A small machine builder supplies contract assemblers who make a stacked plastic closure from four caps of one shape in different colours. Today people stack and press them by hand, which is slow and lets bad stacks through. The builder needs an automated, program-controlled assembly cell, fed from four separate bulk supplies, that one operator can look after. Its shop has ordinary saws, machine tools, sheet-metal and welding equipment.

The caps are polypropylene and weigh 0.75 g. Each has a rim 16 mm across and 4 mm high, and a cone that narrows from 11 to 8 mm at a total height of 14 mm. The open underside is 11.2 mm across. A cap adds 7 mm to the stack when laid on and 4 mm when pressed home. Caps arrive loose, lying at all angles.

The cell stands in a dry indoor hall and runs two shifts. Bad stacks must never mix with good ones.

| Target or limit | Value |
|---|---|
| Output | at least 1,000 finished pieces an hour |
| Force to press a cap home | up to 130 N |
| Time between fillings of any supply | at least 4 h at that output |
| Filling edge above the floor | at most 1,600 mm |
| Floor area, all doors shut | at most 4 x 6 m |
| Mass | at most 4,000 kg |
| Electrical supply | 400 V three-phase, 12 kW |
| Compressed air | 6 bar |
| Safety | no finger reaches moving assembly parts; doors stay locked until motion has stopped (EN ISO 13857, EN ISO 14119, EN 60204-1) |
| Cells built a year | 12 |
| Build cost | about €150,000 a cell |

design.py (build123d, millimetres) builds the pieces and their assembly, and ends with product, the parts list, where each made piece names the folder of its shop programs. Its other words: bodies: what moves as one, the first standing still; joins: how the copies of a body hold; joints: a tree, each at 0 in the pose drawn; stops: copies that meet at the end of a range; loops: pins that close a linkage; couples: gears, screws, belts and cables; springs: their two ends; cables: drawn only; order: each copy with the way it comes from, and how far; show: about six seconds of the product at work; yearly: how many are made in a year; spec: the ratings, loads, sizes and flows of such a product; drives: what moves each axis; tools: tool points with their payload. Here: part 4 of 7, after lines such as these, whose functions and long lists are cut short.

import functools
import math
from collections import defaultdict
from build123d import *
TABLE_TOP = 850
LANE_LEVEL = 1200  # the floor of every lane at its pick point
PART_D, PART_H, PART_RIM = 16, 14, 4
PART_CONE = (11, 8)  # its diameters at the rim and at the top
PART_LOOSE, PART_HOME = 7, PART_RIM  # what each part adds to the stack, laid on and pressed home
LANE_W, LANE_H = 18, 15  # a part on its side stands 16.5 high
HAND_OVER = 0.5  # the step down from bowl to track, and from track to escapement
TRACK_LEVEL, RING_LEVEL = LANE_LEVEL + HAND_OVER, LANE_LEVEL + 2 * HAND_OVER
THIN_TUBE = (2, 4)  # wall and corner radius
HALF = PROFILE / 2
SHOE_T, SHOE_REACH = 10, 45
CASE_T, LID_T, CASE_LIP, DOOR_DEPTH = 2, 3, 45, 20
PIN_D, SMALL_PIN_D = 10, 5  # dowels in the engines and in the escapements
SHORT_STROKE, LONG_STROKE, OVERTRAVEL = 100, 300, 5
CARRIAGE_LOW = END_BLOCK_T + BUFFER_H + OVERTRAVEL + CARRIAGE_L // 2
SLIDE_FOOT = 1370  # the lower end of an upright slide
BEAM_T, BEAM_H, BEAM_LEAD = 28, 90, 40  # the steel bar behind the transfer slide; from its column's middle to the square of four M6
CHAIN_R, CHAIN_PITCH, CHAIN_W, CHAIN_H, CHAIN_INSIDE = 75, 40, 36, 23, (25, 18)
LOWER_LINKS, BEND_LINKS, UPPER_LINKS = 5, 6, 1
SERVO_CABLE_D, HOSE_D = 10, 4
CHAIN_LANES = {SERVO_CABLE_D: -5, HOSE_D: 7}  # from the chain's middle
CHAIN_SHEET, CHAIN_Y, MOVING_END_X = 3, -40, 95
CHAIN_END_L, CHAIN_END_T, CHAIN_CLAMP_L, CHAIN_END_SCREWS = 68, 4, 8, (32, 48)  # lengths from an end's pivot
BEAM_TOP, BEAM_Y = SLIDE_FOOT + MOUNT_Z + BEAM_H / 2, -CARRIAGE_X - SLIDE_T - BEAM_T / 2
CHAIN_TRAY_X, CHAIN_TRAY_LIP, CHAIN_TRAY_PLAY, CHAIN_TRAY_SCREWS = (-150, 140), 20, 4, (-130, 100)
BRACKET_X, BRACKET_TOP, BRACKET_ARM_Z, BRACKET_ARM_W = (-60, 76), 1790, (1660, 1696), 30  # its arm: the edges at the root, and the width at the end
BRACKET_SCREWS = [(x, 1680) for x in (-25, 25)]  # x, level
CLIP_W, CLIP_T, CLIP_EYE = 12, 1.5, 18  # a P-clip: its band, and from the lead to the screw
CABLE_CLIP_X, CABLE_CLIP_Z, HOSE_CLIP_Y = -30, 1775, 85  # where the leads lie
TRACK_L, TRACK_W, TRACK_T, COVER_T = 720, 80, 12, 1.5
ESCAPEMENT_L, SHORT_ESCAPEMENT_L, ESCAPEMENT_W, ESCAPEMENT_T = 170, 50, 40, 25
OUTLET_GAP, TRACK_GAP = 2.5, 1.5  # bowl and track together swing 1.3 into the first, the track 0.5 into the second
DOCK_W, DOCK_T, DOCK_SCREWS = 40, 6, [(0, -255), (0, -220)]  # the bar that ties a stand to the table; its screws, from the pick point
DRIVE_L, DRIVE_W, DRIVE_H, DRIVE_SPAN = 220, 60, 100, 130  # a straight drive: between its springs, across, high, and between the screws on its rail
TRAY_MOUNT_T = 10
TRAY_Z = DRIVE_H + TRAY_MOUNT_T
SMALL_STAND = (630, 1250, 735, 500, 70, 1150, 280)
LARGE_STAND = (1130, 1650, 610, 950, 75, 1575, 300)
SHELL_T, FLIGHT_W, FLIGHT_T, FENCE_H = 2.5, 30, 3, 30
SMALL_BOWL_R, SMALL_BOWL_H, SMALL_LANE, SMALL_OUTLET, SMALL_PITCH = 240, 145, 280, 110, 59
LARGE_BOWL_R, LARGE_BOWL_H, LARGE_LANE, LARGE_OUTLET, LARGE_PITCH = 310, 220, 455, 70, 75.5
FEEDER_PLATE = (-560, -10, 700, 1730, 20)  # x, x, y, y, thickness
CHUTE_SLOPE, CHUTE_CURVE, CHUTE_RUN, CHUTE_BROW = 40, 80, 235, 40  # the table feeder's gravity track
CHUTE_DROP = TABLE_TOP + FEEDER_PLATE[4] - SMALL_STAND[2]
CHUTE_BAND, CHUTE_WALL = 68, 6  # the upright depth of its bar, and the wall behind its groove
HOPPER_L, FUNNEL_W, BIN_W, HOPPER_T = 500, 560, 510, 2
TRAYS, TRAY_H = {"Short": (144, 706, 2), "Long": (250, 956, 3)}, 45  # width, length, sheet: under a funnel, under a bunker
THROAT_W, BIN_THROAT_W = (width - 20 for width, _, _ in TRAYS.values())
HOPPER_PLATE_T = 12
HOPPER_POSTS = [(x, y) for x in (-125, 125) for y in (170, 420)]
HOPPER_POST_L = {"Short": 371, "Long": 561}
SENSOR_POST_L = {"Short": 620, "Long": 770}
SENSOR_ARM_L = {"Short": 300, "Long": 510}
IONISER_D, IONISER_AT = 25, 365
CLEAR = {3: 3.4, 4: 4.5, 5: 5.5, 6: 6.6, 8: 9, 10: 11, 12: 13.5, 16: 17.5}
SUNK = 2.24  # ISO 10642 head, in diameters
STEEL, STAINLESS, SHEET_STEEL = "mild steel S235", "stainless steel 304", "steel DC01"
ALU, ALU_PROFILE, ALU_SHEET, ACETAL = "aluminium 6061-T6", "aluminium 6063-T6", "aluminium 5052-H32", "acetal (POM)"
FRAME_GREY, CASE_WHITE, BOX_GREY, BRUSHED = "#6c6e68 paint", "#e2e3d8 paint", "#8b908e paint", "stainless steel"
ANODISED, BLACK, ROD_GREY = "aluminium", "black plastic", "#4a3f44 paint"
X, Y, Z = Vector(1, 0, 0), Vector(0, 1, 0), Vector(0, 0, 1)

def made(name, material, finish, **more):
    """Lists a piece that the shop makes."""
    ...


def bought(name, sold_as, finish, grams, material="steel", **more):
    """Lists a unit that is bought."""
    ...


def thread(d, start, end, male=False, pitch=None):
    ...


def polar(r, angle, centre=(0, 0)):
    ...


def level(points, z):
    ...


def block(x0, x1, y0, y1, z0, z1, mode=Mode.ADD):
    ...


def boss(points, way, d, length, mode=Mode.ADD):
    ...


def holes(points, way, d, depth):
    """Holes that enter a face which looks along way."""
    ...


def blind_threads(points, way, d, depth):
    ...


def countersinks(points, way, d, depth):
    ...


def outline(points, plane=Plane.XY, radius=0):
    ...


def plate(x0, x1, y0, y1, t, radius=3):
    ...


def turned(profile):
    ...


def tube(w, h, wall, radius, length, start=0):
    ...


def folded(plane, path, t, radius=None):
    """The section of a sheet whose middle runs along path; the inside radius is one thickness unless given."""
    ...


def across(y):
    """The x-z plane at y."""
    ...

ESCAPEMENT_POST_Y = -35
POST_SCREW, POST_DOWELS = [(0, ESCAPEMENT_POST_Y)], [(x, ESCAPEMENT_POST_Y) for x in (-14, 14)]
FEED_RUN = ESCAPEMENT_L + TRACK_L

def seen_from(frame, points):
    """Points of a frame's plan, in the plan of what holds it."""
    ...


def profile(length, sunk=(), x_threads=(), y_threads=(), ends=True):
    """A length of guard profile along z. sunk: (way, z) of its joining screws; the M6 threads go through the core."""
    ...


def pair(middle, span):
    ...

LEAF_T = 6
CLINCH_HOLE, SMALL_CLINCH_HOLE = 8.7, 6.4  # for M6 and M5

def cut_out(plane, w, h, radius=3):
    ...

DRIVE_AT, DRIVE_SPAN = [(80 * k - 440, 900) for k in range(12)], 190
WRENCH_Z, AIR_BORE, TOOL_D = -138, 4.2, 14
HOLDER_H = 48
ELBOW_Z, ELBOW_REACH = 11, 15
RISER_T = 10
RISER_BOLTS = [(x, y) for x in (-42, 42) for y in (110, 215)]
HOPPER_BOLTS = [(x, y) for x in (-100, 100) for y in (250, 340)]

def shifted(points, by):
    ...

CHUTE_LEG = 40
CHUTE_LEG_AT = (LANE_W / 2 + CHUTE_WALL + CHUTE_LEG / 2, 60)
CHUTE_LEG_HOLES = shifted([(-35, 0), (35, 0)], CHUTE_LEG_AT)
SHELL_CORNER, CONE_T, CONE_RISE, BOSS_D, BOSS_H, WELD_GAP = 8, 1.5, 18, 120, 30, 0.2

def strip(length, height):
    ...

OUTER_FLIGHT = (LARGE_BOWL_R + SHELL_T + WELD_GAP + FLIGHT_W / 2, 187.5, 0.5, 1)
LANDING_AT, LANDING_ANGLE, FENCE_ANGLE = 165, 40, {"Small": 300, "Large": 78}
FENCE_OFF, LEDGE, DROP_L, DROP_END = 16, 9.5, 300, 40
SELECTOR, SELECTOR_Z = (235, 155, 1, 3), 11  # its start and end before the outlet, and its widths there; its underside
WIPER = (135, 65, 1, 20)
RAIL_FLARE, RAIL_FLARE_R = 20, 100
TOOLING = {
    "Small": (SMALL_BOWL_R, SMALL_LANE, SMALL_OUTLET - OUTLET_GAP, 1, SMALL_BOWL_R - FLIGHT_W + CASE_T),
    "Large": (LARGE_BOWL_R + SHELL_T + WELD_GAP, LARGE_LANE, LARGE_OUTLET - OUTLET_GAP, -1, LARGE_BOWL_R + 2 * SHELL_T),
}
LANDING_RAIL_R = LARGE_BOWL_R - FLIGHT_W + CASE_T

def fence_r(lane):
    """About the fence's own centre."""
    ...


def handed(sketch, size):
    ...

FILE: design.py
def blade(size, start, end, first, last):
    """A plate on the fence's inner face that grows from the first width to the last."""
    r, centre = fence_r(TOOLING[size][1]) - CASE_T / 2, (-FENCE_OFF, 0)
    angles = [-math.degrees(run / r) for run in (start, (start + end) / 2, end)]
    back = [polar(r, angle, centre) for angle in angles]
    front = [polar(r - width, angle, centre) for angle, width in zip(angles, (first, (first + last) / 2, last))]
    with BuildSketch() as plan:
        with BuildLine():
            ThreePointArc(*back)
            ThreePointArc(*front)
            Line(back[0], front[0])
            Line(back[2], front[2])
        make_face()
    with BuildPart() as tool:
        extrude(handed(plan.sketch, size), CASE_T, dir=Z)
    return tool.part


def inner_rail(size):
    _, lane, outlet, hand, _ = TOOLING[size]
    with BuildPart() as rail:
        x0, x1 = hand * (lane - LANE_W / 2 - CASE_T), hand * (lane - LANE_W / 2)
        revolve(outline([(x0, 0), (x1, 0), (x1, LANE_H), (x0, LANE_H)], Plane.XZ), Axis(((x0 + x1) / 2 - hand * RAIL_FLARE_R, 0, 0), (0, 0, -hand)), RAIL_FLARE)
        block(x0, x1, 0, outlet, 0, LANE_H)
    return rail.part


def outlet_cover(size):
    with BuildPart() as cover:
        plate(-(LANE_W + CASE_T) / 2, (LANE_W + CASE_T) / 2, 0, TOOLING[size][2], CASE_T, 1)
    return cover.part


def tangent_rail(start, end):
    """A straight rail that leads the parts from one radius out to another."""
    return strip(round(math.sqrt(end**2 - start**2)), LANE_H)


@made("Small selector", STAINLESS, BRUSHED)
def make_small_selector():
    return blade("Small", *SELECTOR)


@made("Large selector", STAINLESS, BRUSHED)
def make_large_selector():
    return blade("Large", *SELECTOR)


@made("Small wiper", STAINLESS, BRUSHED)
def make_small_wiper():
    return blade("Small", *WIPER)


@made("Large wiper", STAINLESS, BRUSHED)
def make_large_wiper():
    return blade("Large", *WIPER)


@made("Small inner rail", STAINLESS, BRUSHED)
def make_small_inner_rail():
    return inner_rail("Small")


@made("Large inner rail", STAINLESS, BRUSHED)
def make_large_inner_rail():
    return inner_rail("Large")


@made("Small outlet cover", STAINLESS, BRUSHED)
def make_small_outlet_cover():
    return outlet_cover("Small")


@made("Large outlet cover", STAINLESS, BRUSHED)
def make_large_outlet_cover():
    return outlet_cover("Large")


@made("Small entry rail", STAINLESS, BRUSHED)
def make_small_entry_rail():
    return tangent_rail(TOOLING["Small"][4], SMALL_LANE + 2)


@made("Large entry rail", STAINLESS, BRUSHED)
def make_large_entry_rail():
    return tangent_rail(TOOLING["Large"][4], LARGE_LANE + 2)


@made("Landing rail", STAINLESS, BRUSHED)
def make_landing_rail():
    return tangent_rail(LANDING_RAIL_R, TOOLING["Large"][4])


@made("Landing", STAINLESS, BRUSHED)
def make_landing():
    """It leads the parts over the large bowl's rim."""
    with BuildPart() as landing:
        inner, outer = LARGE_BOWL_R - FLIGHT_W, OUTER_FLIGHT[0] + FLIGHT_W / 2
        with BuildSketch():
            with BuildLine():
                Polyline(polar(outer, -LANDING_ANGLE), polar(LARGE_BOWL_R - 4, -LANDING_ANGLE), (inner, 0), (outer, 0))
                CenterArc((0, 0), outer, 0, -LANDING_ANGLE)
            make_face()
        extrude(amount=FLIGHT_T, dir=Z)
    return landing.part


def fence(size):
    _, lane, outlet, hand, _ = TOOLING[size]
    with BuildPart() as bar:
        x0, x1 = hand * (lane + LANE_W / 2), hand * (lane + LANE_W / 2 + CASE_T)
        revolve(outline([(x0, 0), (x1, 0), (x1, FENCE_H), (x0, FENCE_H)], Plane.XZ), Axis((-hand * FENCE_OFF, 0, 0), (0, 0, -hand)), FENCE_ANGLE[size])
        block(x0, x1, 0, outlet, 0, FENCE_H)
    return bar.part


@made("Small fence", STAINLESS, BRUSHED)
def make_small_fence():
    return fence("Small")


@made("Large fence", STAINLESS, BRUSHED)
def make_large_fence():
    return fence("Large")


@made("Short sensor post", ALU_PROFILE, ANODISED)
def make_short_sensor_post():
    return profile(SENSOR_POST_L["Short"])


@made("Long sensor post", ALU_PROFILE, ANODISED)
def make_long_sensor_post():
    return profile(SENSOR_POST_L["Long"])


def sensor_arm(length):
    with BuildPart() as arm:
        plate(-HALF, length + 24, -20, 20, SHOE_T, 6)
        holes([(0, 0, SHOE_T)], Z, CLEAR[8], SHOE_T)
        holes([(length, 0, SHOE_T)], Z, 16, SHOE_T)
    return arm.part


@made("Short sensor arm", ALU, ANODISED)
def make_short_sensor_arm():
    return sensor_arm(SENSOR_ARM_L["Short"])


@made("Long sensor arm", ALU, ANODISED)
def make_long_sensor_arm():
    with BuildPart() as arm:
        add(sensor_arm(SENSOR_ARM_L["Long"]))
        holes([(IONISER_AT, 0, SHOE_T)], Z, IONISER_D + 0.4, SHOE_T)
        holes([(IONISER_AT, 20, SHOE_T / 2)], Y, 4, 10)
    return arm.part


@bought("Ioniser", "rod ioniser 25 x 220, 24 V 5 W", "#eeeee2 plastic", 150, "ABS")
def make_ioniser():
    """It takes the static charge off the parts on the large bowl's top flight."""
    with BuildPart() as wand:
        r = IONISER_D / 2
        turned([(0, -100), (r - 3, -100), (r, -97), (r, 0), (14, 0), (14, 108), (6, 110), (6, 120), (0, 120)])
    return wand.part


@bought("Level sensor", "optical level sensor 10 to 30 V, IP67, threaded nose", "#ecd53a plastic", 120, "ABS", threads=[thread(16, (0, 0, 0), (0, 0, -20), True)])
def make_level_sensor():
    with BuildPart() as sensor:
        block(-38, 32, -26, 26, 0, 55)
        fillet(sensor.edges().filter_by(Axis.Y), 6)
        boss([(0, 0, 0)], -Z, 16, 20)
        boss([(-38, 0, 22)], -X, 14, 12)
    return sensor.part


# ---------------------------------------------------------------- straight drives
# A rail swings along y on two leaning leaf springs, and rises as it goes forward; z = 0 is the underside of the base.
# The solenoid draws the rail back once a cycle, and the feed controller holds its frequency at the springs' own:
# 2 mm springs give 870 N/mm, 61 Hz under a track of 5.9 kg and 67 Hz under a short tray; 2.5 mm springs give 1700 N/mm, 63 Hz under a long tray of 11 kg.
# At full throw they bear 170 and 210 MPa.

SPRING_LEAN, DRIVE_BAR, CLAMP_T, SPRING_T = 10, 20, 6, {"Thin": 2, "Thick": 2.5}
SPRING_L = round(DRIVE_H / math.cos(math.radians(SPRING_LEAN))) - 2
BAR_SHIFT = (DRIVE_H - DRIVE_BAR) / 2 * math.tan(math.radians(SPRING_LEAN))  # the base lies so far ahead of the middle, and the rail behind it
CLAMP_H = 18
CLAMP_AT = pair(0, SPRING_L - CLAMP_H)
CLAMP_HOLES = [(x, 0) for x in pair(0, 32)]
SPRING_HOLES = [(x, y) for y in CLAMP_AT for x, _ in CLAMP_HOLES]
SPRING_SEATS = [Pos(0, side * DRIVE_L / 2, DRIVE_H / 2) * Rot(SPRING_LEAN, 0, 0) * Plane((0, 0, 0), x_dir=X * -side, z_dir=Y * side).location for side in (-1, 1)]
BASE_BOLTS = [(x, y) for x in (-18, 18) for y in (-66, 76)]
RAIL_SCREWS = [(0, y) for y in pair(0, DRIVE_SPAN)]
AIR_GAP, POLE_Z, COIL_FOOT = 2, (32, 68), 5
COIL_SCREWS, ARMATURE_SCREWS = ([(x, y) for x in (-22, 22)] for y in (-25, 26))
COIL_LEAD = (16, -40, 36)
DRIVE_RAIL_W, KEEPER_T, THROW_LIMIT = 55, 3, 1
KEEPER_SCREWS, KEEPER_PIN = [(y, DRIVE_BAR / 2) for y in (26, 58)], (42, DRIVE_H - DRIVE_BAR / 2 - 2)


def drive_bar(z, width, side_screws):
    """The base or the rail: a bar whose ends are the springs' seats."""
    block(*pair(0, width), *pair(0, DRIVE_L + 40), z, z + DRIVE_BAR)
    for side in (-1, 1):
        blind_threads([(side * width / 2, *at) for at in side_screws], X * side, 5, 11)
    for seat in SPRING_SEATS:
        face = Plane(seat)
        split(bisect_by=face, keep=Keep.BOTTOM)
        blind_threads([face.from_local_coords((x, CLAMP_AT[z > 0], 0)) for x, _ in CLAMP_HOLES], face.z_dir, 6, 19)


@made("Drive base", STEEL, "blackened steel")
def make_drive_base():
    with BuildPart() as base:
        drive_bar(0, DRIVE_W, KEEPER_SCREWS)
        holes(level(BASE_BOLTS, DRIVE_BAR), Z, CLEAR[6], DRIVE_BAR)
        holes(level(COIL_SCREWS, DRIVE_BAR), Z, 5, DRIVE_BAR)
    return base.part


@made("Drive rail", ALU, ANODISED)
def make_drive_rail():
    with BuildPart() as rail:
        drive_bar(DRIVE_H - DRIVE_BAR, DRIVE_RAIL_W, [KEEPER_PIN])
        holes(level(RAIL_SCREWS, DRIVE_H), Z, 6, DRIVE_BAR)
        holes(level(ARMATURE_SCREWS, DRIVE_H), Z, 5, DRIVE_BAR)
    return rail.part


def leaf_spring(t):
    with BuildPart() as leaf:
        plate(*pair(0, DRIVE_W), *pair(0, SPRING_L), t, 2)
        holes(level(SPRING_HOLES, t), Z, CLEAR[6], t)
    return leaf.part


@made("Thin leaf spring", "spring steel", "blackened steel")
def make_thin_leaf_spring():
    return leaf_spring(SPRING_T["Thin"])


@made("Thick leaf spring", "spring steel", "blackened steel")
def make_thick_leaf_spring():
    return leaf_spring(SPRING_T["Thick"])


@made("Clamp bar", STAINLESS, BRUSHED)
def make_clamp_bar():
    with BuildPart() as bar:
        plate(*pair(0, DRIVE_W), *pair(0, CLAMP_H - 2), CLAMP_T, 2)
        holes(level(CLAMP_HOLES, CLAMP_T), Z, CLEAR[6], CLAMP_T)
    return bar.part


@made("Stop plate", STAINLESS, BRUSHED)
def make_stop_plate():
    """A screw's head on the rail swings free in its slot; under a knock it keeps the armature off the poles, and the springs from taking a set."""
    with BuildPart() as keeper:
        plate(*pair(KEEPER_PIN[0], 50), 1, DRIVE_H - 2, KEEPER_T)
        holes(level(KEEPER_SCREWS, KEEPER_T), Z, CLEAR[5], KEEPER_T)
        with BuildSketch(), Locations(KEEPER_PIN):
            SlotOverall(CAP_HEAD[5] + 2 * THROW_LIMIT, CAP_HEAD[5] + 0.8)
        extrude(amount=KEEPER_T, mode=Mode.SUBTRACT)
    return keeper.part


SOLENOID = "oscillating solenoid actuator 230 V 120 W, 400 N peak at a 2 mm gap: potted coil on a laminated magnet core, and armature"


@bought("Magnet coil", SOLENOID, "#8a2a20 plastic", 480)
def make_magnet_coil():
    with BuildPart() as coil:
        block(-28, 28, -50, -6, DRIVE_BAR, DRIVE_BAR + COIL_FOOT)
        block(*pair(0, 2 * COIL_LEAD[0]), -50, -6, DRIVE_BAR, POLE_Z[1] + 5)
        block(-13, 13, -6, 0, *POLE_Z)
        holes(level(COIL_SCREWS, DRIVE_BAR + COIL_FOOT), Z, CLEAR[5], COIL_FOOT)
    return coil.part


@bought("Armature", SOLENOID, "steel", 190)
def make_armature():
    top = DRIVE_H - DRIVE_BAR
    with BuildPart() as armature:
        block(-27, 27, AIR_GAP, 34, top - COIL_FOOT, top)
        block(-14, 14, AIR_GAP, AIR_GAP + 14, POLE_Z[0], top)
        holes(level(ARMATURE_SCREWS, top), Z, CLEAR[5], COIL_FOOT)
    return armature.part


# ---------------------------------------------------------------- tracks
# A track runs along +y, with its floor at z = 0.

INLINE_Y = 290  # from the track's start to the drive's middle
SIDE_T, SIDE_DEPTH, SIDE_END, SENSOR_THREAD_L = 3, 150, 440, 8
SIDE_BUSH_D, SIDE_BUSH_AT = 24, (INLINE_Y + COIL_LEAD[1], COIL_LEAD[2] - DRIVE_H - TRACK_T)
SIDE_SCREWS = [(y, -TRACK_T / 2) for y in (60, 180, 300, 420)]
TRACK_END, TRACK_SCREWS = TRACK_L - TRACK_GAP, (30, 250, 470, 690)

FULL_Y = FEED_RUN - 48 * PART_D  # a part that stays before the sensor here says that the track is full
ESCAPEMENT_OVER, GUIDE_END, GUIDE_LEAD = 30, -12, (1.5, 6)
SENSOR_TAIL = 20
STOP_T, STOP_SCREWS = 5, [(-12, 20), (12, 20)]


def guide_x(width):
    return pair(0, (width + LANE_W) / 2)


def guide_screws(width, along, z):
    return [(x, y, z) for x in guide_x(width) for y in along]


def escapement_screws(length):
    return 8 - length, GUIDE_END - 8


@made("Track", ALU, ANODISED)
def make_track():
    """With guides, cover and sides it weighs 4.8 kg, and its middle lies between the two screws on the drive."""
    with BuildPart() as track:
        block(-TRACK_W / 2, TRACK_W / 2, 0, TRACK_END, -TRACK_T, 0)
        countersinks(level(shifted(RAIL_SCREWS, (0, INLINE_Y)), 0), Z, 6, TRACK_T)
        holes(guide_screws(TRACK_W, TRACK_SCREWS, 0), Z, 4, TRACK_T)
        for side in (-1, 1):
            blind_threads([(side * TRACK_W / 2, y, z) for y, z in SIDE_SCREWS], X * side, 4, 15)
    return track.part


@made("Track side", ALU_SHEET, "#69718c paint")
def make_track_side():
    """A pair stiffens the track and covers its drive; the shallow end passes over the bowl's pan."""
    with BuildPart() as side:
        extrude(outline([(0, 0), (0, -26), (85, -34), (120, -SIDE_DEPTH), (SIDE_END, -SIDE_DEPTH), (SIDE_END, 0)], radius=3), SIDE_T, dir=Z)
        holes(level(SIDE_SCREWS, SIDE_T), Z, CLEAR[4], SIDE_T)
        holes([(*SIDE_BUSH_AT, SIDE_T)], Z, SIDE_BUSH_D, SIDE_T)
    return side.part


@bought("Side bush", "open snap bushing for a 24 mm hole in 3 mm sheet", "black plastic", 2, "PA6")
def make_side_bush():
    """The solenoid's lead passes clear through it."""
    with BuildPart() as bush:
        r = SIDE_BUSH_D / 2
        turned([(r - 2, 1.5), (r + 2, 1.5), (r + 2, 0), (r, 0), (r, -SIDE_T), (r + 0.3, -SIDE_T), (r - 1, -SIDE_T - 4), (r - 2, -SIDE_T - 4)])
    return bush.part


def guide(width, y0, y1, screws):
    """Its near end is tapered on both sides, so that a pair makes a lead-in."""
    x, (inset, run) = (width - LANE_W) / 4, GUIDE_LEAD
    extrude(outline([(inset - x, y0), (x - inset, y0), (x, y0 + run), (x, y1), (-x, y1), (-x, y0 + run)]), LANE_H, dir=Z)
    holes([(0, y, LANE_H) for y in screws], Z, CLEAR[4], LANE_H)


def lane_cover(width, y0, y1, screws):
    """It keeps the parts upright and from riding over each other; its slots show them."""
    with BuildPart() as cover:
        plate(-width / 2, width / 2, y0, y1, COVER_T, 2)
        holes(guide_screws(width, screws, COVER_T), Z, CLEAR[4], COVER_T)
        with BuildSketch():
            for a, b in zip(screws, screws[1:]):
                with Locations((0, (a + b) / 2)):
                    SlotOverall(b - a - 10, 4, rotation=90)
        extrude(amount=COVER_T, mode=Mode.SUBTRACT)
    return cover.part


@made("Track guide", ALU, ANODISED)
def make_track_guide():
    with BuildPart() as bar:
        guide(TRACK_W, 0, TRACK_END, TRACK_SCREWS)
        for d, depth in ((5, SENSOR_THREAD_L), (AIR_BORE, TRACK_W)):
            holes([((TRACK_W - LANE_W) / 4, FULL_Y, LANE_H / 2)], X, d, depth)
    return bar.part


@made("Track cover", ALU_SHEET, "#f0f1ee paint")
def make_track_cover():
    return lane_cover(TRACK_W, 0, TRACK_END, TRACK_SCREWS)


@bought("Track sensor", "photoelectric sensor M5, 24 V, track full", "#ecd53a plastic", 12, "brass", threads=[thread(5, (0, 0, 0), (0, 0, -5), True)])
def make_track_sensor():
    with BuildPart() as sensor:
        turned([(0, -5), (2.5, -5), (2.5, 0), (5, 0), (5, 16), (2.5, SENSOR_TAIL), (0, SENSOR_TAIL)])
    return sensor.part


def escapement(length):
    """The dead plate off which the arms lift the leading part; the origin is the pick point."""
    block(*pair(0, ESCAPEMENT_W), -length, ESCAPEMENT_OVER, -ESCAPEMENT_T, 0)
    countersinks(level(POST_SCREW, 0), Z, 6, ESCAPEMENT_T)
    holes(level(POST_DOWELS, -ESCAPEMENT_T), -Z, SMALL_PIN_D, ESCAPEMENT_T)
    blind_threads(guide_screws(ESCAPEMENT_W, escapement_screws(length), 0), Z, 4, 11)
    holes([(0, 0, 0)], Z, 6, ESCAPEMENT_T)
    blind_threads(level(STOP_SCREWS, 0), Z, 3, 9)


# A track head cradles an escapement, and its horns shield the gap and the end of the swinging track. Its outline runs from the right
# horn round to the left one.
HEAD_TOP, HEAD_H, HEAD_WEB, HEAD_SCREWS = 5, 50, (-160, -58), [(0, -135), (0, -85)]
HEAD_THROAT, HEAD_FORK, HEAD_CHANNEL, HEAD_CORNER, HEAD_SLEEVE_D = TRACK_W + 8, 60, ESCAPEMENT_W + 0.4, 11, 10
HEAD_OUTLINES = {
    "Left": ([(84, -265), (84, 25)], [(-55, 25), (-55, -105), (-95, -150), (-95, -300), (-195, -410), (-150, -445), (-HEAD_THROAT / 2, -345)]),
    "Right": ([(84, -290), (84, 25)], [(-66, 25), (-66, -125), (-120, -180), (-195, -180), (-195, -250), (-150, -290)]),
}


def track_head(name):
    (right, left), (near, far), throat, fork = HEAD_OUTLINES[name], HEAD_WEB, HEAD_THROAT / 2, HEAD_FORK / 2
    corners = [(throat, near), (throat, right[0][1]), *right, (fork, right[-1][1]), (fork, far), (-fork, far), (-fork, left[0][1]), *left, (-throat, left[-1][1]), (-throat, near)]
    with BuildPart() as head:
        extrude(outline(list(dict.fromkeys(corners)), Plane.XY.offset(HEAD_TOP - HEAD_H), HEAD_CORNER), HEAD_H, dir=Z)
        block(*pair(0, HEAD_CHANNEL), near - 20, far + 20, -ESCAPEMENT_T, HEAD_TOP, Mode.SUBTRACT)
        holes(level(HEAD_SCREWS, HEAD_TOP - HEAD_H), -Z, HEAD_SLEEVE_D, HEAD_H)
    return head.part


@made("Left track head", ACETAL, "white plastic")
def make_left_track_head():
    return track_head("Left")


@made("Right track head", ACETAL, "white plastic")
def make_right_track_head():
    return track_head("Right")


@bought("Head sleeve", "compression limiter for M6, 20 long, for a 10 mm hole", BRUSHED, 7, STAINLESS)
def make_head_sleeve():
    """It takes the screw's preload off the acetal."""
    with BuildPart() as sleeve:
        inner, outer, length = CLEAR[6] / 2, (HEAD_SLEEVE_D - 0.1) / 2, HEAD_H - HEAD_TOP - ESCAPEMENT_T
        turned([(inner, 0), (outer, 0), (outer, length), (inner, length)])
    return sleeve.part


@made("Escapement", STAINLESS, BRUSHED)
def make_escapement():
    with BuildPart() as track:
        escapement(ESCAPEMENT_L)
        blind_threads(level(HEAD_SCREWS, -ESCAPEMENT_T), -Z, 6, 13)
    return track.part


CHUTE_PIN = (7, -12)  # x and z of the dowel between the gravity track and its escapement


@made("Short escapement", STAINLESS, BRUSHED)
def make_short_escapement():
    with BuildPart() as track:
        escapement(SHORT_ESCAPEMENT_L)
        holes([(CHUTE_PIN[0], -SHORT_ESCAPEMENT_L, CHUTE_PIN[1])], -Y, SMALL_PIN_D, 8)
    return track.part


@made("Part stop", STAINLESS, BRUSHED)
def make_part_stop():
    """Its notch stops and centres the leading part; the cup lifts that part straight out, while the cover holds the next one down."""
    with BuildPart() as stop:
        r, mouth, x = PART_D / 2 + 0.2, GUIDE_END + 0.5, ESCAPEMENT_W / 2
        with BuildSketch():
            add(outline([(-x, mouth), (x, mouth), (x, ESCAPEMENT_OVER), (-x, ESCAPEMENT_OVER)], radius=2))
            Circle(r, mode=Mode.SUBTRACT)
            Polygon((-LANE_W / 2 - 0.5, mouth), (LANE_W / 2 + 0.5, mouth), (r, 0), (-r, 0), align=None, mode=Mode.SUBTRACT)
        extrude(amount=STOP_T)
        countersinks(level(STOP_SCREWS, STOP_T), Z, 3, STOP_T)
    return stop.part


def escapement_guide(length):
    with BuildPart() as bar:
        guide(ESCAPEMENT_W, -length, GUIDE_END, escapement_screws(length))
    return bar.part


@made("Escapement guide", ALU, ANODISED)
def make_escapement_guide():
    return escapement_guide(ESCAPEMENT_L)


@made("Short escapement guide", ALU, ANODISED)
def make_short_escapement_guide():
    return escapement_guide(SHORT_ESCAPEMENT_L)


@made("Escapement cover", STAINLESS, BRUSHED)
def make_escapement_cover():
    return lane_cover(ESCAPEMENT_W, -ESCAPEMENT_L, -LANE_W / 2, escapement_screws(ESCAPEMENT_L))


@made("Short escapement cover", STAINLESS, BRUSHED)
def make_short_escapement_cover():
    return lane_cover(ESCAPEMENT_W, -SHORT_ESCAPEMENT_L, -LANE_W / 2, escapement_screws(SHORT_ESCAPEMENT_L))


ESCAPEMENT_POST, ESCAPEMENT_POST_L = (50, 30), LANE_LEVEL - ESCAPEMENT_T - TABLE_TOP


@made("Escapement post", ALU, ANODISED)
def make_escapement_post():
    """A screw and two dowels at each end fix the pick point to the table."""
    w, d = ESCAPEMENT_POST
    with BuildPart() as post:
        block(-w / 2, w / 2, *pair(ESCAPEMENT_POST_Y, d), 0, ESCAPEMENT_POST_L)
        for z, way, screw_d in ((0, -Z, 8), (ESCAPEMENT_POST_L, Z, 6)):
            blind_threads(level(POST_SCREW, z), way, screw_d, 3 * screw_d)
            holes(level(POST_DOWELS, z), way, SMALL_PIN_D, 14)
    return post.part


@bought("Part sensor", "photoelectric sensor M6, 24 V, part present", "#ecd53a plastic", 25, "brass", threads=[thread(6, (0, 0, 0), (0, 0, -22), True)])
def make_part_sensor():
    with BuildPart() as sensor:
        turned([(0, -22), (3, -22), (3, 0), (6, 0), (6, 24), (3, 30), (0, 30)])
    return sensor.part


RISER_TOP = TRACK_LEVEL - TRACK_T - DRIVE_H


@made("Riser foot", STAINLESS, BRUSHED)
def make_riser_foot():
    with BuildPart() as foot:
        plate(-56, 56, 90, 235, RISER_T, 6)
        holes(level(RISER_BOLTS, RISER_T), Z, CLEAR[8], RISER_T)
    return foot.part


@made("Riser top", STAINLESS, BRUSHED)
def make_riser_top():
    with BuildPart() as top:
        plate(*pair(0, DRIVE_W), -110, 120, RISER_T, 5)
        holes(level(BASE_BOLTS, RISER_T), Z, 6, RISER_T)
    return top.part


def riser_web(stand):
    h = RISER_TOP - stand[2] - 2 * RISER_T
    with BuildPart() as web:
        extrude(outline([(100, 0), (225, 0), (INLINE_Y + 100, h - 120), (INLINE_Y + 100, h), (INLINE_Y - 100, h), (100, h - 120)], radius=2), RISER_T, dir=Z)
    return web.part


@made("Small riser web", STAINLESS, BRUSHED)
def make_small_riser_web():
    return riser_web(SMALL_STAND)


@made("Large riser web", STAINLESS, BRUSHED)
def make_large_riser_web():
    return riser_web(LARGE_STAND)


@made("Docking bar", STAINLESS, BRUSHED)
def make_docking_bar():
    """Its fork is welded to the riser. It is screwed to the table inside the guard, keeps the track's gap, and lets no feeder be drawn out of its window while the doors are locked."""
    screws = shifted(DOCK_SCREWS, (0, FEED_RUN))
    with BuildPart() as bar:
        plate(-DOCK_W / 2, DOCK_W / 2, INLINE_Y - 40, screws[1][1] + 15, DOCK_T)
        block(*pair(0, RISER_T + WELD_GAP), 0, INLINE_Y + 56, 0, DOCK_T, Mode.SUBTRACT)
        countersinks(level(screws, DOCK_T), Z, 6, DOCK_T)
    return bar.part


# On 40 degrees each part pushes with 0.4 of its weight at a friction of 0.3; nine lie there, and three push the level ones home.
CHUTE_TOE = CHUTE_BROW + CHUTE_DROP / math.tan(math.radians(CHUTE_SLOPE))
CHUTE_LEG_SCREWS = [(y, CHUTE_DROP - 38) for y in pair(CHUTE_LEG_AT[1], 20)]
CHEEK_SCREWS = [CHUTE_LEG_SCREWS[0], (150, 72), (215, 36)]
CHUTE_LEG_FOOT = TABLE_TOP + FEEDER_PLATE[4] + RISER_T - TRACK_LEVEL


def chute_bar(x):
    """The gravity track's outline; z = 0 is its floor at the foot."""
    low, high, clip = (LANE_H - CHUTE_BAND) / 2, (LANE_H + CHUTE_BAND) / 2, 60
    return outline([(0, CHUTE_DROP - 10), (clip, low + CHUTE_DROP * (1 - clip / CHUTE_RUN)), (CHUTE_RUN, low), (CHUTE_RUN, high), (0, CHUTE_DROP + high)], Plane.YZ.offset(x))


def chute_groove():
    path = [(-15, CHUTE_DROP), (CHUTE_BROW, CHUTE_DROP), (CHUTE_TOE, 0), (CHUTE_RUN + 15, 0)]
    return folded(Plane.YZ.offset(-LANE_W / 2), shifted(path, (0, LANE_H / 2)), LANE_H, CHUTE_CURVE - LANE_H / 2)


CHUTE_SENSOR = (LANE_W / 2 + CHUTE_WALL, 8, CHUTE_DROP + LANE_H / 2)


@made("Gravity track", ALU, ANODISED)
def make_gravity_track():
    """A groove in the bar's side is floor, wall and cover of a lane that curves over and out level."""
    t = LANE_W + CHUTE_WALL
    with BuildPart() as track:
        extrude(chute_bar(-LANE_W / 2), t, dir=X)
        extrude(chute_groove(), LANE_W, dir=X, mode=Mode.SUBTRACT)
        holes([(-LANE_W / 2, y, z) for y, z in CHEEK_SCREWS + CHUTE_LEG_SCREWS[1:]], -X, 6, t)
        holes([CHUTE_SENSOR], X, 5, CHUTE_WALL)
        holes([(CHUTE_PIN[0], CHUTE_RUN, CHUTE_PIN[1] - HAND_OVER)], Y, SMALL_PIN_D, 14)
    return track.part


@made("Gravity track cheek", STAINLESS, BRUSHED)
def make_gravity_track_cheek():
    with BuildPart() as cheek:
        extrude(chute_bar(-LANE_W / 2), CASE_T, dir=-X)
        holes([(-LANE_W / 2, y, z) for y, z in CHEEK_SCREWS], X, CLEAR[6], CASE_T)
    return cheek.part


@made("Gravity track leg", STAINLESS, BRUSHED)
def make_gravity_track_leg():
    """Its screws bear on the wall next to the track, and are reached through the other."""
    with BuildPart() as leg:
        screws = [(CHUTE_LEG / 2, y - CHUTE_LEG_AT[1], z - CHUTE_LEG_FOOT) for y, z in CHUTE_LEG_SCREWS]
        tube(CHUTE_LEG, CHUTE_LEG, *THIN_TUBE, round(screws[0][2]) + 16)
        holes(screws, X, CLEAR[6], CHUTE_LEG)
        holes(screws, X, 11, THIN_TUBE[0])
    return leg.part


@made("Gravity track foot", STAINLESS, BRUSHED)
def make_gravity_track_foot():
    with BuildPart() as foot:
        plate(*pair(CHUTE_LEG_AT[0], 94), *pair(CHUTE_LEG_AT[1], 50), RISER_T, 6)
        holes(level(CHUTE_LEG_HOLES, RISER_T), Z, CLEAR[8], RISER_T)
    return foot.part


# ---------------------------------------------------------------- hoppers
# The near end is y = 0, and the deck's face z = 0.

DECK_DRIVE_Y, TRAY_START, LIP_Z, THROAT_Z = 300, HOPPER_T + 2, TRAY_Z + 30, TRAY_Z + 48
FUNNEL_TOP, FUNNEL_KNEE, BIN_TOP, BIN_KNEE, BIN_LOW = 315, 275, 255, 254, 55  # a bunker's floors fall at 35 degrees
END_FOOT = 28
END_SCREWS = [(x, -17) for x in (-60, 60)]
GATE = (6, TRAY_Z - 6, TRAY_Z + TRAY_H + 5)  # play beside the tray, sill, lintel
BOX_SCREW_Z = {"Short": 250, "Long": 115}
CONTROL_SCREW_Z = {"Short": 200, "Long": 290}
JUNCTION_SPAN = 250
FAR_END = Pos(0, HOPPER_L, 0) * Rot(0, 0, 180)


@made("Hopper sole", ALU, ANODISED)
def make_hopper_sole():
    with BuildPart() as sole:
        plate(-172, 172, 135, 455, HOPPER_PLATE_T, 6)
        countersinks(level(HOPPER_POSTS, 0), -Z, 8, HOPPER_PLATE_T)
        holes(level(HOPPER_BOLTS, HOPPER_PLATE_T), Z, CLEAR[8], HOPPER_PLATE_T)
    return sole.part


@made("Hopper deck", ALU, ANODISED)
def make_hopper_deck():
    with BuildPart() as deck:
        plate(-150, 150, -END_FOOT - 4, HOPPER_L + END_FOOT + 4, HOPPER_PLATE_T, 6)
        countersinks(level(HOPPER_POSTS, HOPPER_PLATE_T), Z, 8, HOPPER_PLATE_T)
        threads = shifted(BASE_BOLTS, (0, DECK_DRIVE_Y)) + END_SCREWS + seen_from(FAR_END, END_SCREWS)
        holes(level(threads, HOPPER_PLATE_T), Z, 6, HOPPER_PLATE_T)
    return deck.part


def hopper_post(size):
    return profile(HOPPER_POST_L[size], x_threads=[BOX_SCREW_Z[size]], y_threads=[CONTROL_SCREW_Z[size]])


@made("Short hopper post", ALU_PROFILE, ANODISED)
def make_short_hopper_post():
    return hopper_post("Short")


@made("Long hopper post", ALU_PROFILE, ANODISED)
def make_long_hopper_post():
    return hopper_post("Long")


def end_plate(half, gate=None):
    """half: its right edge from the foot up; gate: the tray that passes it. The foot is folded outward."""
    t, w = HOPPER_T, half[0][0]
    with BuildPart() as end:
        edge = [(w, 4 * t), *half]
        extrude(outline(edge + [(-x, z) for x, z in edge[::-1]], Plane.XZ), t, dir=Y)
        extrude(folded(Plane.YZ.offset(-w), [(-END_FOOT, t / 2), (t / 2, t / 2), (t / 2, 4 * t)], t), 2 * w, dir=X)
        holes(level(END_SCREWS, t), Z, CLEAR[6], t)
        if gate:
            cut_out(Plane((0, 0, (GATE[1] + GATE[2]) / 2), x_dir=X, z_dir=Y), TRAYS[gate][0] + 2 * GATE[0], GATE[2] - GATE[1])
    return end.part


def funnel_edge(w):
    slope = (FUNNEL_KNEE - THROAT_Z) / (FUNNEL_W - THROAT_W) * 2
    return [(w, round(THROAT_Z - 6 + slope * (w - THROAT_W / 2))), (FUNNEL_W / 2 + 3, FUNNEL_KNEE - 4), (FUNNEL_W / 2 + 3, FUNNEL_TOP)]


BIN_EDGE = [(135, BIN_LOW), (BIN_W / 2 + 3, BIN_LOW), (BIN_W / 2 + 3, BIN_TOP)]
THROAT_X, BIN_THROAT_X = (THROAT_W + HOPPER_T) / 2, (BIN_THROAT_W + HOPPER_T) / 2
FUNNEL_PATH = [((FUNNEL_W - HOPPER_T) / 2, FUNNEL_TOP), ((FUNNEL_W - HOPPER_T) / 2, FUNNEL_KNEE), (THROAT_X, THROAT_Z), (THROAT_X, LIP_Z)]
BIN_PATH = [(BIN_W / 2 - HOPPER_T - 0.6, BIN_KNEE), (BIN_THROAT_X, THROAT_Z), (BIN_THROAT_X, LIP_Z)]
SIDE_L = HOPPER_L - 2 * HOPPER_T


@made("Funnel back", STAINLESS, BRUSHED)
def make_funnel_back():
    return end_plate(funnel_edge(85))


@made("Funnel front", STAINLESS, BRUSHED)
def make_funnel_front():
    return end_plate(funnel_edge(115), "Short")


@made("Bunker back", STAINLESS, BRUSHED)
def make_bunker_back():
    return end_plate(BIN_EDGE)


@made("Bunker front", STAINLESS, BRUSHED)
def make_bunker_front():
    return end_plate(BIN_EDGE, "Long")


def hopper_side(path):
    with BuildPart() as side:
        extrude(folded(across(-SIDE_L / 2), path, HOPPER_T), SIDE_L, dir=Y)
    return side.part


@made("Funnel side", STAINLESS, BRUSHED)
def make_funnel_side():
    return hopper_side(FUNNEL_PATH)


@made("Bunker floor", STAINLESS, BRUSHED)
def make_bunker_floor():
    return hopper_side(BIN_PATH)


@made("Bunker side", STAINLESS, BRUSHED)
def make_bunker_side():
    with BuildPart() as side:
        block(BIN_W / 2 - HOPPER_T, BIN_W / 2, -SIDE_L / 2, SIDE_L / 2, BIN_LOW, BIN_TOP)
    return side.part


TRAY_MOUNT_L = 380


def tray_screws(size):
    """Close to the tray's walls, which carry its overhang."""
    return [(x, y) for x in pair(0, TRAYS[size][0] - 36) for y in (-175, 0, 175)]


def tray_mount(size):
    with BuildPart() as mount:
        plate(*pair(0, TRAYS[size][0]), *pair(0, TRAY_MOUNT_L), TRAY_MOUNT_T, 6)
        countersinks(level(RAIL_SCREWS, TRAY_MOUNT_T), Z, 6, TRAY_MOUNT_T)
        holes(level(tray_screws(size), TRAY_MOUNT_T), Z, 6, TRAY_MOUNT_T)
    return mount.part


@made("Short tray mount", ALU, ANODISED)
def make_short_tray_mount():
    return tray_mount("Short")


@made("Long tray mount", ALU, ANODISED)
def make_long_tray_mount():
    return tray_mount("Long")


def tray(size):
    width, length, t = TRAYS[size]
    x = (width - t) / 2
    with BuildPart() as pan:
        extrude(folded(across(TRAY_START + 2 * t + 1), [(-x, TRAY_H), (-x, t / 2), (x, t / 2), (x, TRAY_H)], t), length - 2 * t - 1, dir=Y)
        extrude(folded(Plane.YZ.offset(2 * t - x), [(TRAY_START + t / 2, 27), (TRAY_START + t / 2, t / 2), (TRAY_START + 20, t / 2)], t), 2 * (x - 2 * t), dir=X)
        holes(level(shifted(tray_screws(size), (0, DECK_DRIVE_Y)), t), Z, CLEAR[6], t)
    return pan.part


@made("Short tray", STAINLESS, BRUSHED)
def make_short_tray():
    return tray("Short")


@made("Long tray", STAINLESS, BRUSHED)
def make_long_tray():
    return tray("Long")


def post_unit(w, h, depth):
    """A unit on a strap that spans two posts; it lies on y = 0."""
    block(-JUNCTION_SPAN / 2 - 14, JUNCTION_SPAN / 2 + 14, -LEAF_T, 0, -15, 15)
    holes([(x, -LEAF_T, 0) for x in pair(0, JUNCTION_SPAN)], -Y, CLEAR[6], LEAF_T)
    extrude(outline([(-w / 2, -h / 2), (w / 2, -h / 2), (w / 2, h / 2), (-w / 2, h / 2)], across(-LEAF_T), 6), depth, dir=-Y)


@bought("Junction box", "junction box 200 x 115 x 120 with terminals, 230 V and 24 V", "#e8e6da paint", 1600)
def make_junction_box():
    with BuildPart() as box:
        post_unit(200, 115, 120)
        block(-60, 60, -128, -126, -35, 35)
        boss([(x, -66, -57.5) for x in (-60, 0, 60)], -Z, 20, 14)
    return box.part


@bought("Hopper controller", "hopper level relay and speed control 230 V 2 A", "#77766e paint", 1300, "aluminium")
def make_hopper_controller():
    with BuildPart() as controller:
        post_unit(110, 150, 60)
        block(-55, 55, -68, -66, 10, 69)
        boss([(0, -36, -75)], -Z, 32, 45)
    return controller.part


# ---------------------------------------------------------------- the parts that the cell works on
# Each heap or row of loose parts is drawn as one solid


def scatter(points, size=PART_D):
    """Parts that lie at all angles."""
    with Locations(*[Location(p, (53 * k % 180, 97 * k % 180, 0)) for k, p in enumerate(points)]):
        Box(size, size, PART_H)


def heap(path, top):
    """Loose parts in a hopper, on the slope that starts at path[0]."""
    (x1, z1), (x0, z0) = path
    lift = HOPPER_T / 2 * math.hypot(1, (z1 - z0) / (x1 - x0))
    slope = (z1 - z0) / (x1 - x0)
    edge = min(x1 - 8, x0 + (top - 3 - z0) / slope)
    half = [(x0 + 3, z0 + lift + 3 * slope), (edge, z0 + lift + (edge - x0) * slope), (edge, top)]
    with BuildPart() as parts:
        extrude(outline(half + [(-x, z) for x, z in half[::-1]], across(6 - SIDE_L / 2)), SIDE_L - 12, dir=Y)
        columns = int(edge // 38)
        scatter([(38 * i + 5 * math.sin(7 * i + 3 * j), 38 * j + 5 * math.cos(5 * i - 2 * j), top + 1) for i in range(1 - columns, columns) for j in range(-5, 6)], 20)
    return parts.part


BLUE, WHITE = "#1d74e0 plastic", "#ece6ee plastic"


@bought("Part", "moulded cap 16 x 14", WHITE, 0.75, "PP", prop=True)
def make_part():
    """Its hollow takes the cone of the part below. The bead over which it is pressed home is left off."""
    root, tip = (d / 2 for d in PART_CONE)
    with BuildPart() as cap:
        hollow = PART_H - PART_HOME + 0.2
        turned([(root + 0.1, 0), (PART_D / 2, 0), (PART_D / 2, PART_RIM), (root, PART_RIM), (tip, PART_H), (0, PART_H), (0, hollow), (tip + 0.1, hollow)])
    return cap.part


def row(points):
    with BuildPart() as parts:
        with Locations(*points):
            add(make_part())
    return parts.part


@bought("Blue parts", "parts in bulk", BLUE, 5000, "PP", prop=True)
def make_blue_parts():
    return heap(FUNNEL_PATH[1:3], FUNNEL_TOP - 18)


@bought("White parts", "parts in bulk", WHITE, 4000, "PP", prop=True)
def make_white_parts():
    return heap(BIN_PATH[:2], BIN_TOP - 8)


def bowl_load(r):
    """Loose parts on the bowl's domed floor, whose crown is z = 0."""
    with BuildPart() as parts:
        slope = CONE_RISE / (r - 45 - 70)
        turned([(75, -5 * slope), (r - 50, (120 - r) * slope), (r - 40, -8), (r - 40, 22), (75, 16)])
        scatter([(*polar(ring, 360 * k / count + ring), 20) for ring, count in ((100, 12), (r - 105, 18), (r - 60, 24)) for k in range(count)], 20)
    return parts.part


def ring_row(size):
    """Along the fence, up to the selector."""
    _, lane, _, hand, _ = TOOLING[size]
    r = fence_r(lane) - (CASE_T + PART_D) / 2 - 0.5
    runs = range(SELECTOR[0] + PART_D, round(math.radians(min(210, FENCE_ANGLE[size] - 8)) * r), PART_D - 1)
    return row([(hand * x, y, 0) for x, y in (polar(r, -math.degrees(run / r), (-FENCE_OFF, 0)) for run in runs)])


@bought("Blue bowl load", "parts in bulk", BLUE, 900, "PP", prop=True)
def make_blue_bowl_load():
    return bowl_load(SMALL_BOWL_R)


@bought("Table bowl load", "parts in bulk", WHITE, 900, "PP", prop=True)
def make_table_bowl_load():
    return bowl_load(SMALL_BOWL_R)


@bought("White bowl load", "parts in bulk", WHITE, 1500, "PP", prop=True)
def make_white_bowl_load():
    return bowl_load(LARGE_BOWL_R)


@bought("Blue ring row", "parts in single file", BLUE, 42, "PP", prop=True)
def make_blue_ring_row():
    return ring_row("Small")


@bought("White ring row", "parts in single file", WHITE, 17, "PP", prop=True)
def make_white_ring_row():
    return ring_row("Large")


@bought("Track row", "parts in single file", WHITE, 34, "PP", prop=True)
def make_track_row():
    return row([(0, 12 + (PART_D - 0.5) * k, 0) for k in range(45)])


# ---------------------------------------------------------------- the transfer's energy chain

CHAIN_LINKS = [f"chain link {k + 1}" for k in range(LOWER_LINKS + BEND_LINKS + UPPER_LINKS)]
ENERGY_CHAIN = f"energy chain R{CHAIN_R}, inside {CHAIN_INSIDE[0]} x {CHAIN_INSIDE[1]}, {len(CHAIN_LINKS)} links of {CHAIN_PITCH}, ends with strain relief clamps"
LINK_STOPS = (-0.5, 2 * math.degrees(math.asin(CHAIN_PITCH / 2 / CHAIN_R)))  # how far a link turns from straight
CHEEK_Y, LINK_PLAY, LINK_PIN = (CHAIN_W + CHAIN_INSIDE[0]) / 4, 0.2, 8


def link_slopes(travel=0):
    """The links' angles, from the fixed end on; the bend rolls half as far as the transfer travels."""
    lying = LOWER_LINKS + travel / 2 / CHAIN_PITCH
    return [180 * min(max((k + 0.5 - lying) / BEND_LINKS, 0), 1) for k in range(len(CHAIN_LINKS))]


def link_turns(travel=0):
    slopes = link_slopes(travel)
    return [slope - before for before, slope in zip([0, *slopes], slopes)]


FIXED_END_X = MOVING_END_X - (LOWER_LINKS - UPPER_LINKS) * CHAIN_PITCH
CHAIN_PIVOTS = [(FIXED_END_X, BEAM_TOP + CHAIN_SHEET + CHAIN_H / 2)]  # x, level
for link_slope in link_slopes():
    CHAIN_PIVOTS.append(polar(CHAIN_PITCH, link_slope, CHAIN_PIVOTS[-1]))
BRACKET_FOOT = CHAIN_PIVOTS[-1][1] - CHAIN_H / 2 - CHAIN_SHEET
FIXED_END_HOLES, MOVING_END_HOLES = ([(end - x, CHAIN_Y) for x in CHAIN_END_SCREWS] for end in (FIXED_END_X, MOVING_END_X))
PICK_ELBOW_Z = SLIDE_FOOT + CARRIAGE_LOW + SHORT_STROKE + HOLDER_H / 2 + ELBOW_Z
HOSE_CLIP_Z = PICK_ELBOW_Z - SHORT_STROKE / 2
CABLE_CLIP = Plane((CABLE_CLIP_X + CLIP_EYE, -CHAIN_SHEET, CABLE_CLIP_Z), x_dir=-X, z_dir=-Y).location
HOSE_CLIP = Plane((BRACKET_X[0] - CHAIN_SHEET, HOSE_CLIP_Y, HOSE_CLIP_Z + CLIP_EYE), x_dir=-Z, z_dir=-X).location


def chain_cheeks(x0, x1):
    """Two side plates, round about x0 and x1."""
    with BuildSketch(Plane.XZ) as side, Locations(((x0 + x1) / 2, 0)):
        SlotCenterToCenter(x1 - x0, CHAIN_H)
    extrude(side.sketch, CHAIN_W / 2, both=True)
    extrude(side.sketch, CHAIN_INSIDE[0] / 2, both=True, mode=Mode.SUBTRACT)


def pivot_pins(x):
    for side in (-1, 1):
        holes([(x, side * CHAIN_W / 2, 0)], Y * side, CHAIN_H + 1, CHAIN_W / 2 - CHEEK_Y + LINK_PLAY / 2)
        boss([(x, side * CHAIN_W / 2, 0)], -Y * side, LINK_PIN - LINK_PLAY, (CHAIN_W - CHAIN_INSIDE[0]) / 2)


def pivot_eyes(x):
    holes([(x, CHEEK_Y, 0)], Y, CHAIN_H + 1, 2 * CHEEK_Y)
    holes([(x, CHAIN_W / 2, 0)], Y, LINK_PIN, CHAIN_W)


def cross_bars(x, way, outer=-1):
    """From a pivot to the link's middle. The outer bars of two links butt when the chain is straight, the inner ones at its radius."""
    levels, middle = (CHAIN_INSIDE[1] / 2, CHAIN_H / 2), x + way * CHAIN_PITCH / 2
    for side, turn in zip((outer, -outer), LINK_STOPS):
        lean = way * math.tan(math.radians(abs(turn) / 2))
        section = [(x + lean * z, side * z) for z in levels] + [(middle, side * z) for z in levels[::-1]]
        extrude(outline(section, Plane.XZ), CHAIN_INSIDE[0] / 2 - LINK_PLAY, both=True)
        block(middle - way * 6, middle, *pair(0, CHAIN_INSIDE[0]), *[side * z for z in levels])


def chain_end(pivot, outer):
    """Its pivot is the y axis; the bar at its tail clamps both leads."""
    with BuildPart() as end:
        chain_cheeks(CHAIN_H / 2 - CHAIN_END_L + 1, 0)
        block(-CHAIN_END_L, -CHAIN_PITCH / 2, *pair(0, CHAIN_W), -CHAIN_H / 2, CHAIN_END_T - CHAIN_H / 2)
        block(-CHAIN_END_L, CHAIN_CLAMP_L - CHAIN_END_L, *pair(0, CHAIN_W), *pair(0, CHAIN_H))
        pivot(0)
        cross_bars(0, -1, outer)
        for d, y in CHAIN_LANES.items():
            holes([(-CHAIN_END_L, y, 0)], -X, d, CHAIN_CLAMP_L)
        holes([(-x, 0, -CHAIN_H / 2) for x in CHAIN_END_SCREWS], -Z, CLEAR[5], CHAIN_END_T)
    return end.part


@bought("Fixed chain end", ENERGY_CHAIN, ANODISED, 80, "aluminium")
def make_fixed_chain_end():
    return chain_end(pivot_pins, -1)


@bought("Moving chain end", ENERGY_CHAIN, ANODISED, 80, "aluminium")
def make_moving_chain_end():
    return chain_end(pivot_eyes, 1)


@bought("Energy chain link", ENERGY_CHAIN, BLACK, 19, "PA6-GF30")
def make_energy_chain_link():
    with BuildPart() as link:
        chain_cheeks(0, CHAIN_PITCH)
        pivot_eyes(0)
        pivot_pins(CHAIN_PITCH)
        cross_bars(0, 1)
        cross_bars(CHAIN_PITCH, -1)
    return link.part


@made("Chain tray", ALU_SHEET, ANODISED)
def make_chain_tray():
    """It lies on the transfer beam, and carries the chain's lower run over the slide."""
    (x0, x1), t = CHAIN_TRAY_X, CHAIN_SHEET
    lip = CHAIN_Y + CHAIN_W / 2 + CHAIN_TRAY_PLAY + t / 2
    with BuildPart() as pan:
        extrude(folded(Plane.YZ.offset(x0), [(BEAM_Y - BEAM_T / 2, t / 2), (lip, t / 2), (lip, CHAIN_TRAY_LIP)], t), x1 - x0, dir=X)
        holes([(x, BEAM_Y, t) for x in CHAIN_TRAY_SCREWS], Z, CLEAR[5], t)
        holes(level(FIXED_END_HOLES, t), Z, SMALL_CLINCH_HOLE, t)
    return pan.part

@made("Chain bracket", ALU_SHEET, ANODISED)
def make_chain_bracket():
    """On the lift's back: its foot draws the chain, its head holds the servo cable, and its arm the hose."""
    (x0, x1), (low, high), w, t = BRACKET_X, BRACKET_ARM_Z, BRACKET_ARM_W, CHAIN_SHEET
    left, root, foot, stub = x0 + 2 * t, BRACKET_FOOT + 3 * t, BRACKET_FOOT + t / 2, 5 * t
    (near, far), end = pair(HOSE_CLIP_Y, w), HOSE_CLIP_Z - CLIP_W / 2
    arm = [(stub, low), (near, end), (far, end), (far, end + w), (stub + w, high), (stub, high)]
    with BuildPart() as bracket:
        extrude(outline([(left, root), (x1, root), (x1, high), (0, BRACKET_TOP), (left, BRACKET_TOP)], across(0)), t, dir=-Y)
        extrude(folded(Plane.YZ.offset(left), [(-t / 2, root), (-t / 2, foot), (CHAIN_Y - CHAIN_W / 2, foot)], t), x1 - left, dir=X)
        extrude(folded(Plane.XY.offset(low), [(0, -t / 2), (x0 - t / 2, -t / 2), (x0 - t / 2, stub)], t), high - low, dir=Z)
        extrude(outline(arm, Plane.YZ.offset(x0)), t, dir=-X)
        holes([(x, 0, z) for x, z in BRACKET_SCREWS], Y, CLEAR[5], t)
        holes(level(MOVING_END_HOLES, BRACKET_FOOT), -Z, SMALL_CLINCH_HOLE, t)
        for seat in (CABLE_CLIP, HOSE_CLIP):
            holes([seat.position], seat.z_axis.direction, SMALL_CLINCH_HOLE, t)
    return bracket.part


def p_clip(d):
    """It lies on z = 0 with its screw on the z axis; the lead runs along y."""
    r = d / 2 + CLIP_T
    with BuildPart() as clip:
        block(-CLIP_W / 2, CLIP_EYE, *pair(0, CLIP_W), 0, CLIP_T)
        boss([(CLIP_EYE, -CLIP_W / 2, r)], Y, 2 * r, CLIP_W)
        holes([(CLIP_EYE, CLIP_W / 2, r)], Y, d, CLIP_W)
        holes([(0, 0, CLIP_T)], Z, CLEAR[5], CLIP_T)
    return clip.part


@bought("Cable clip", "plastic-coated steel P-clip for a 10 mm cable, band 12, for M5", BLACK, 6)
def make_cable_clip():
    return p_clip(SERVO_CABLE_D)


@bought("Hose clip", "plastic-coated steel P-clip for a 4 mm tube, band 12, for M5", BLACK, 4)
def make_hose_clip():
    return p_clip(HOSE_D)


# ---------------------------------------------------------------- standard fasteners

CAP_HEAD = {3: 5.5, 4: 7, 5: 8.5, 6: 10, 8: 13, 12: 18}
BUTTON_HEAD = {4: (7.6, 2.2), 5: (9.5, 2.75), 6: (10.5, 3.3), 8: (14, 4.4)}
STANDARDS = {"Cap screw": "ISO4762", "Button screw": "ISO7380", "Sunk screw": "ISO10642", "Set screw": "ISO4026", "Bolt": "ISO4017", "Thread lock screw": "ISO7380"}


def screw(head, d, length, key):
    with BuildPart() as part:
        turned([(0, -length), (d * 0.4, -length), (d / 2, d * 0.1 - length), *head, (0, head[-1][1])])
        with BuildSketch(Plane.XY.offset(head[-1][1])):
            RegularPolygon(key / 2, 6, major_radius=False)
        extrude(amount=-d * 0.4, mode=Mode.SUBTRACT)
    return part.part


@functools.cache
def make_cap_screw(d, length):
    return screw([(d / 2, 0), (CAP_HEAD[d] / 2, 0), (CAP_HEAD[d] / 2, d * 0.9), (CAP_HEAD[d] / 2 - d * 0.1, d)], d, length, d * 0.8)


@functools.cache
def make_button_screw(d, length):
    across_head, h = BUTTON_HEAD[d]
    return screw([(d / 2, 0), (across_head / 2, 0), (across_head / 2, h * 0.2), (d * 0.42, h)], d, length, d * 0.6)


@functools.cache
def make_sunk_screw(d, length):
    return screw([(d / 2, (1 - SUNK) * d / 2), (SUNK * d / 2, 0)], d, length, d * 0.6)


@functools.cache
def make_set_screw(d, length):
    return screw([(d / 2, 0)], d, length, d * 0.5)


@functools.cache
def make_bolt(d, length):
    with BuildPart() as bolt:
        turned([(0, -length), (d / 2 - 0.6, -length), (d / 2, 0.6 - length), (d / 2, 0), (0, 0)])
        with BuildSketch():
            RegularPolygon(d * 0.75, 6, major_radius=False)
        extrude(amount=d * 0.625)
    return bolt.part
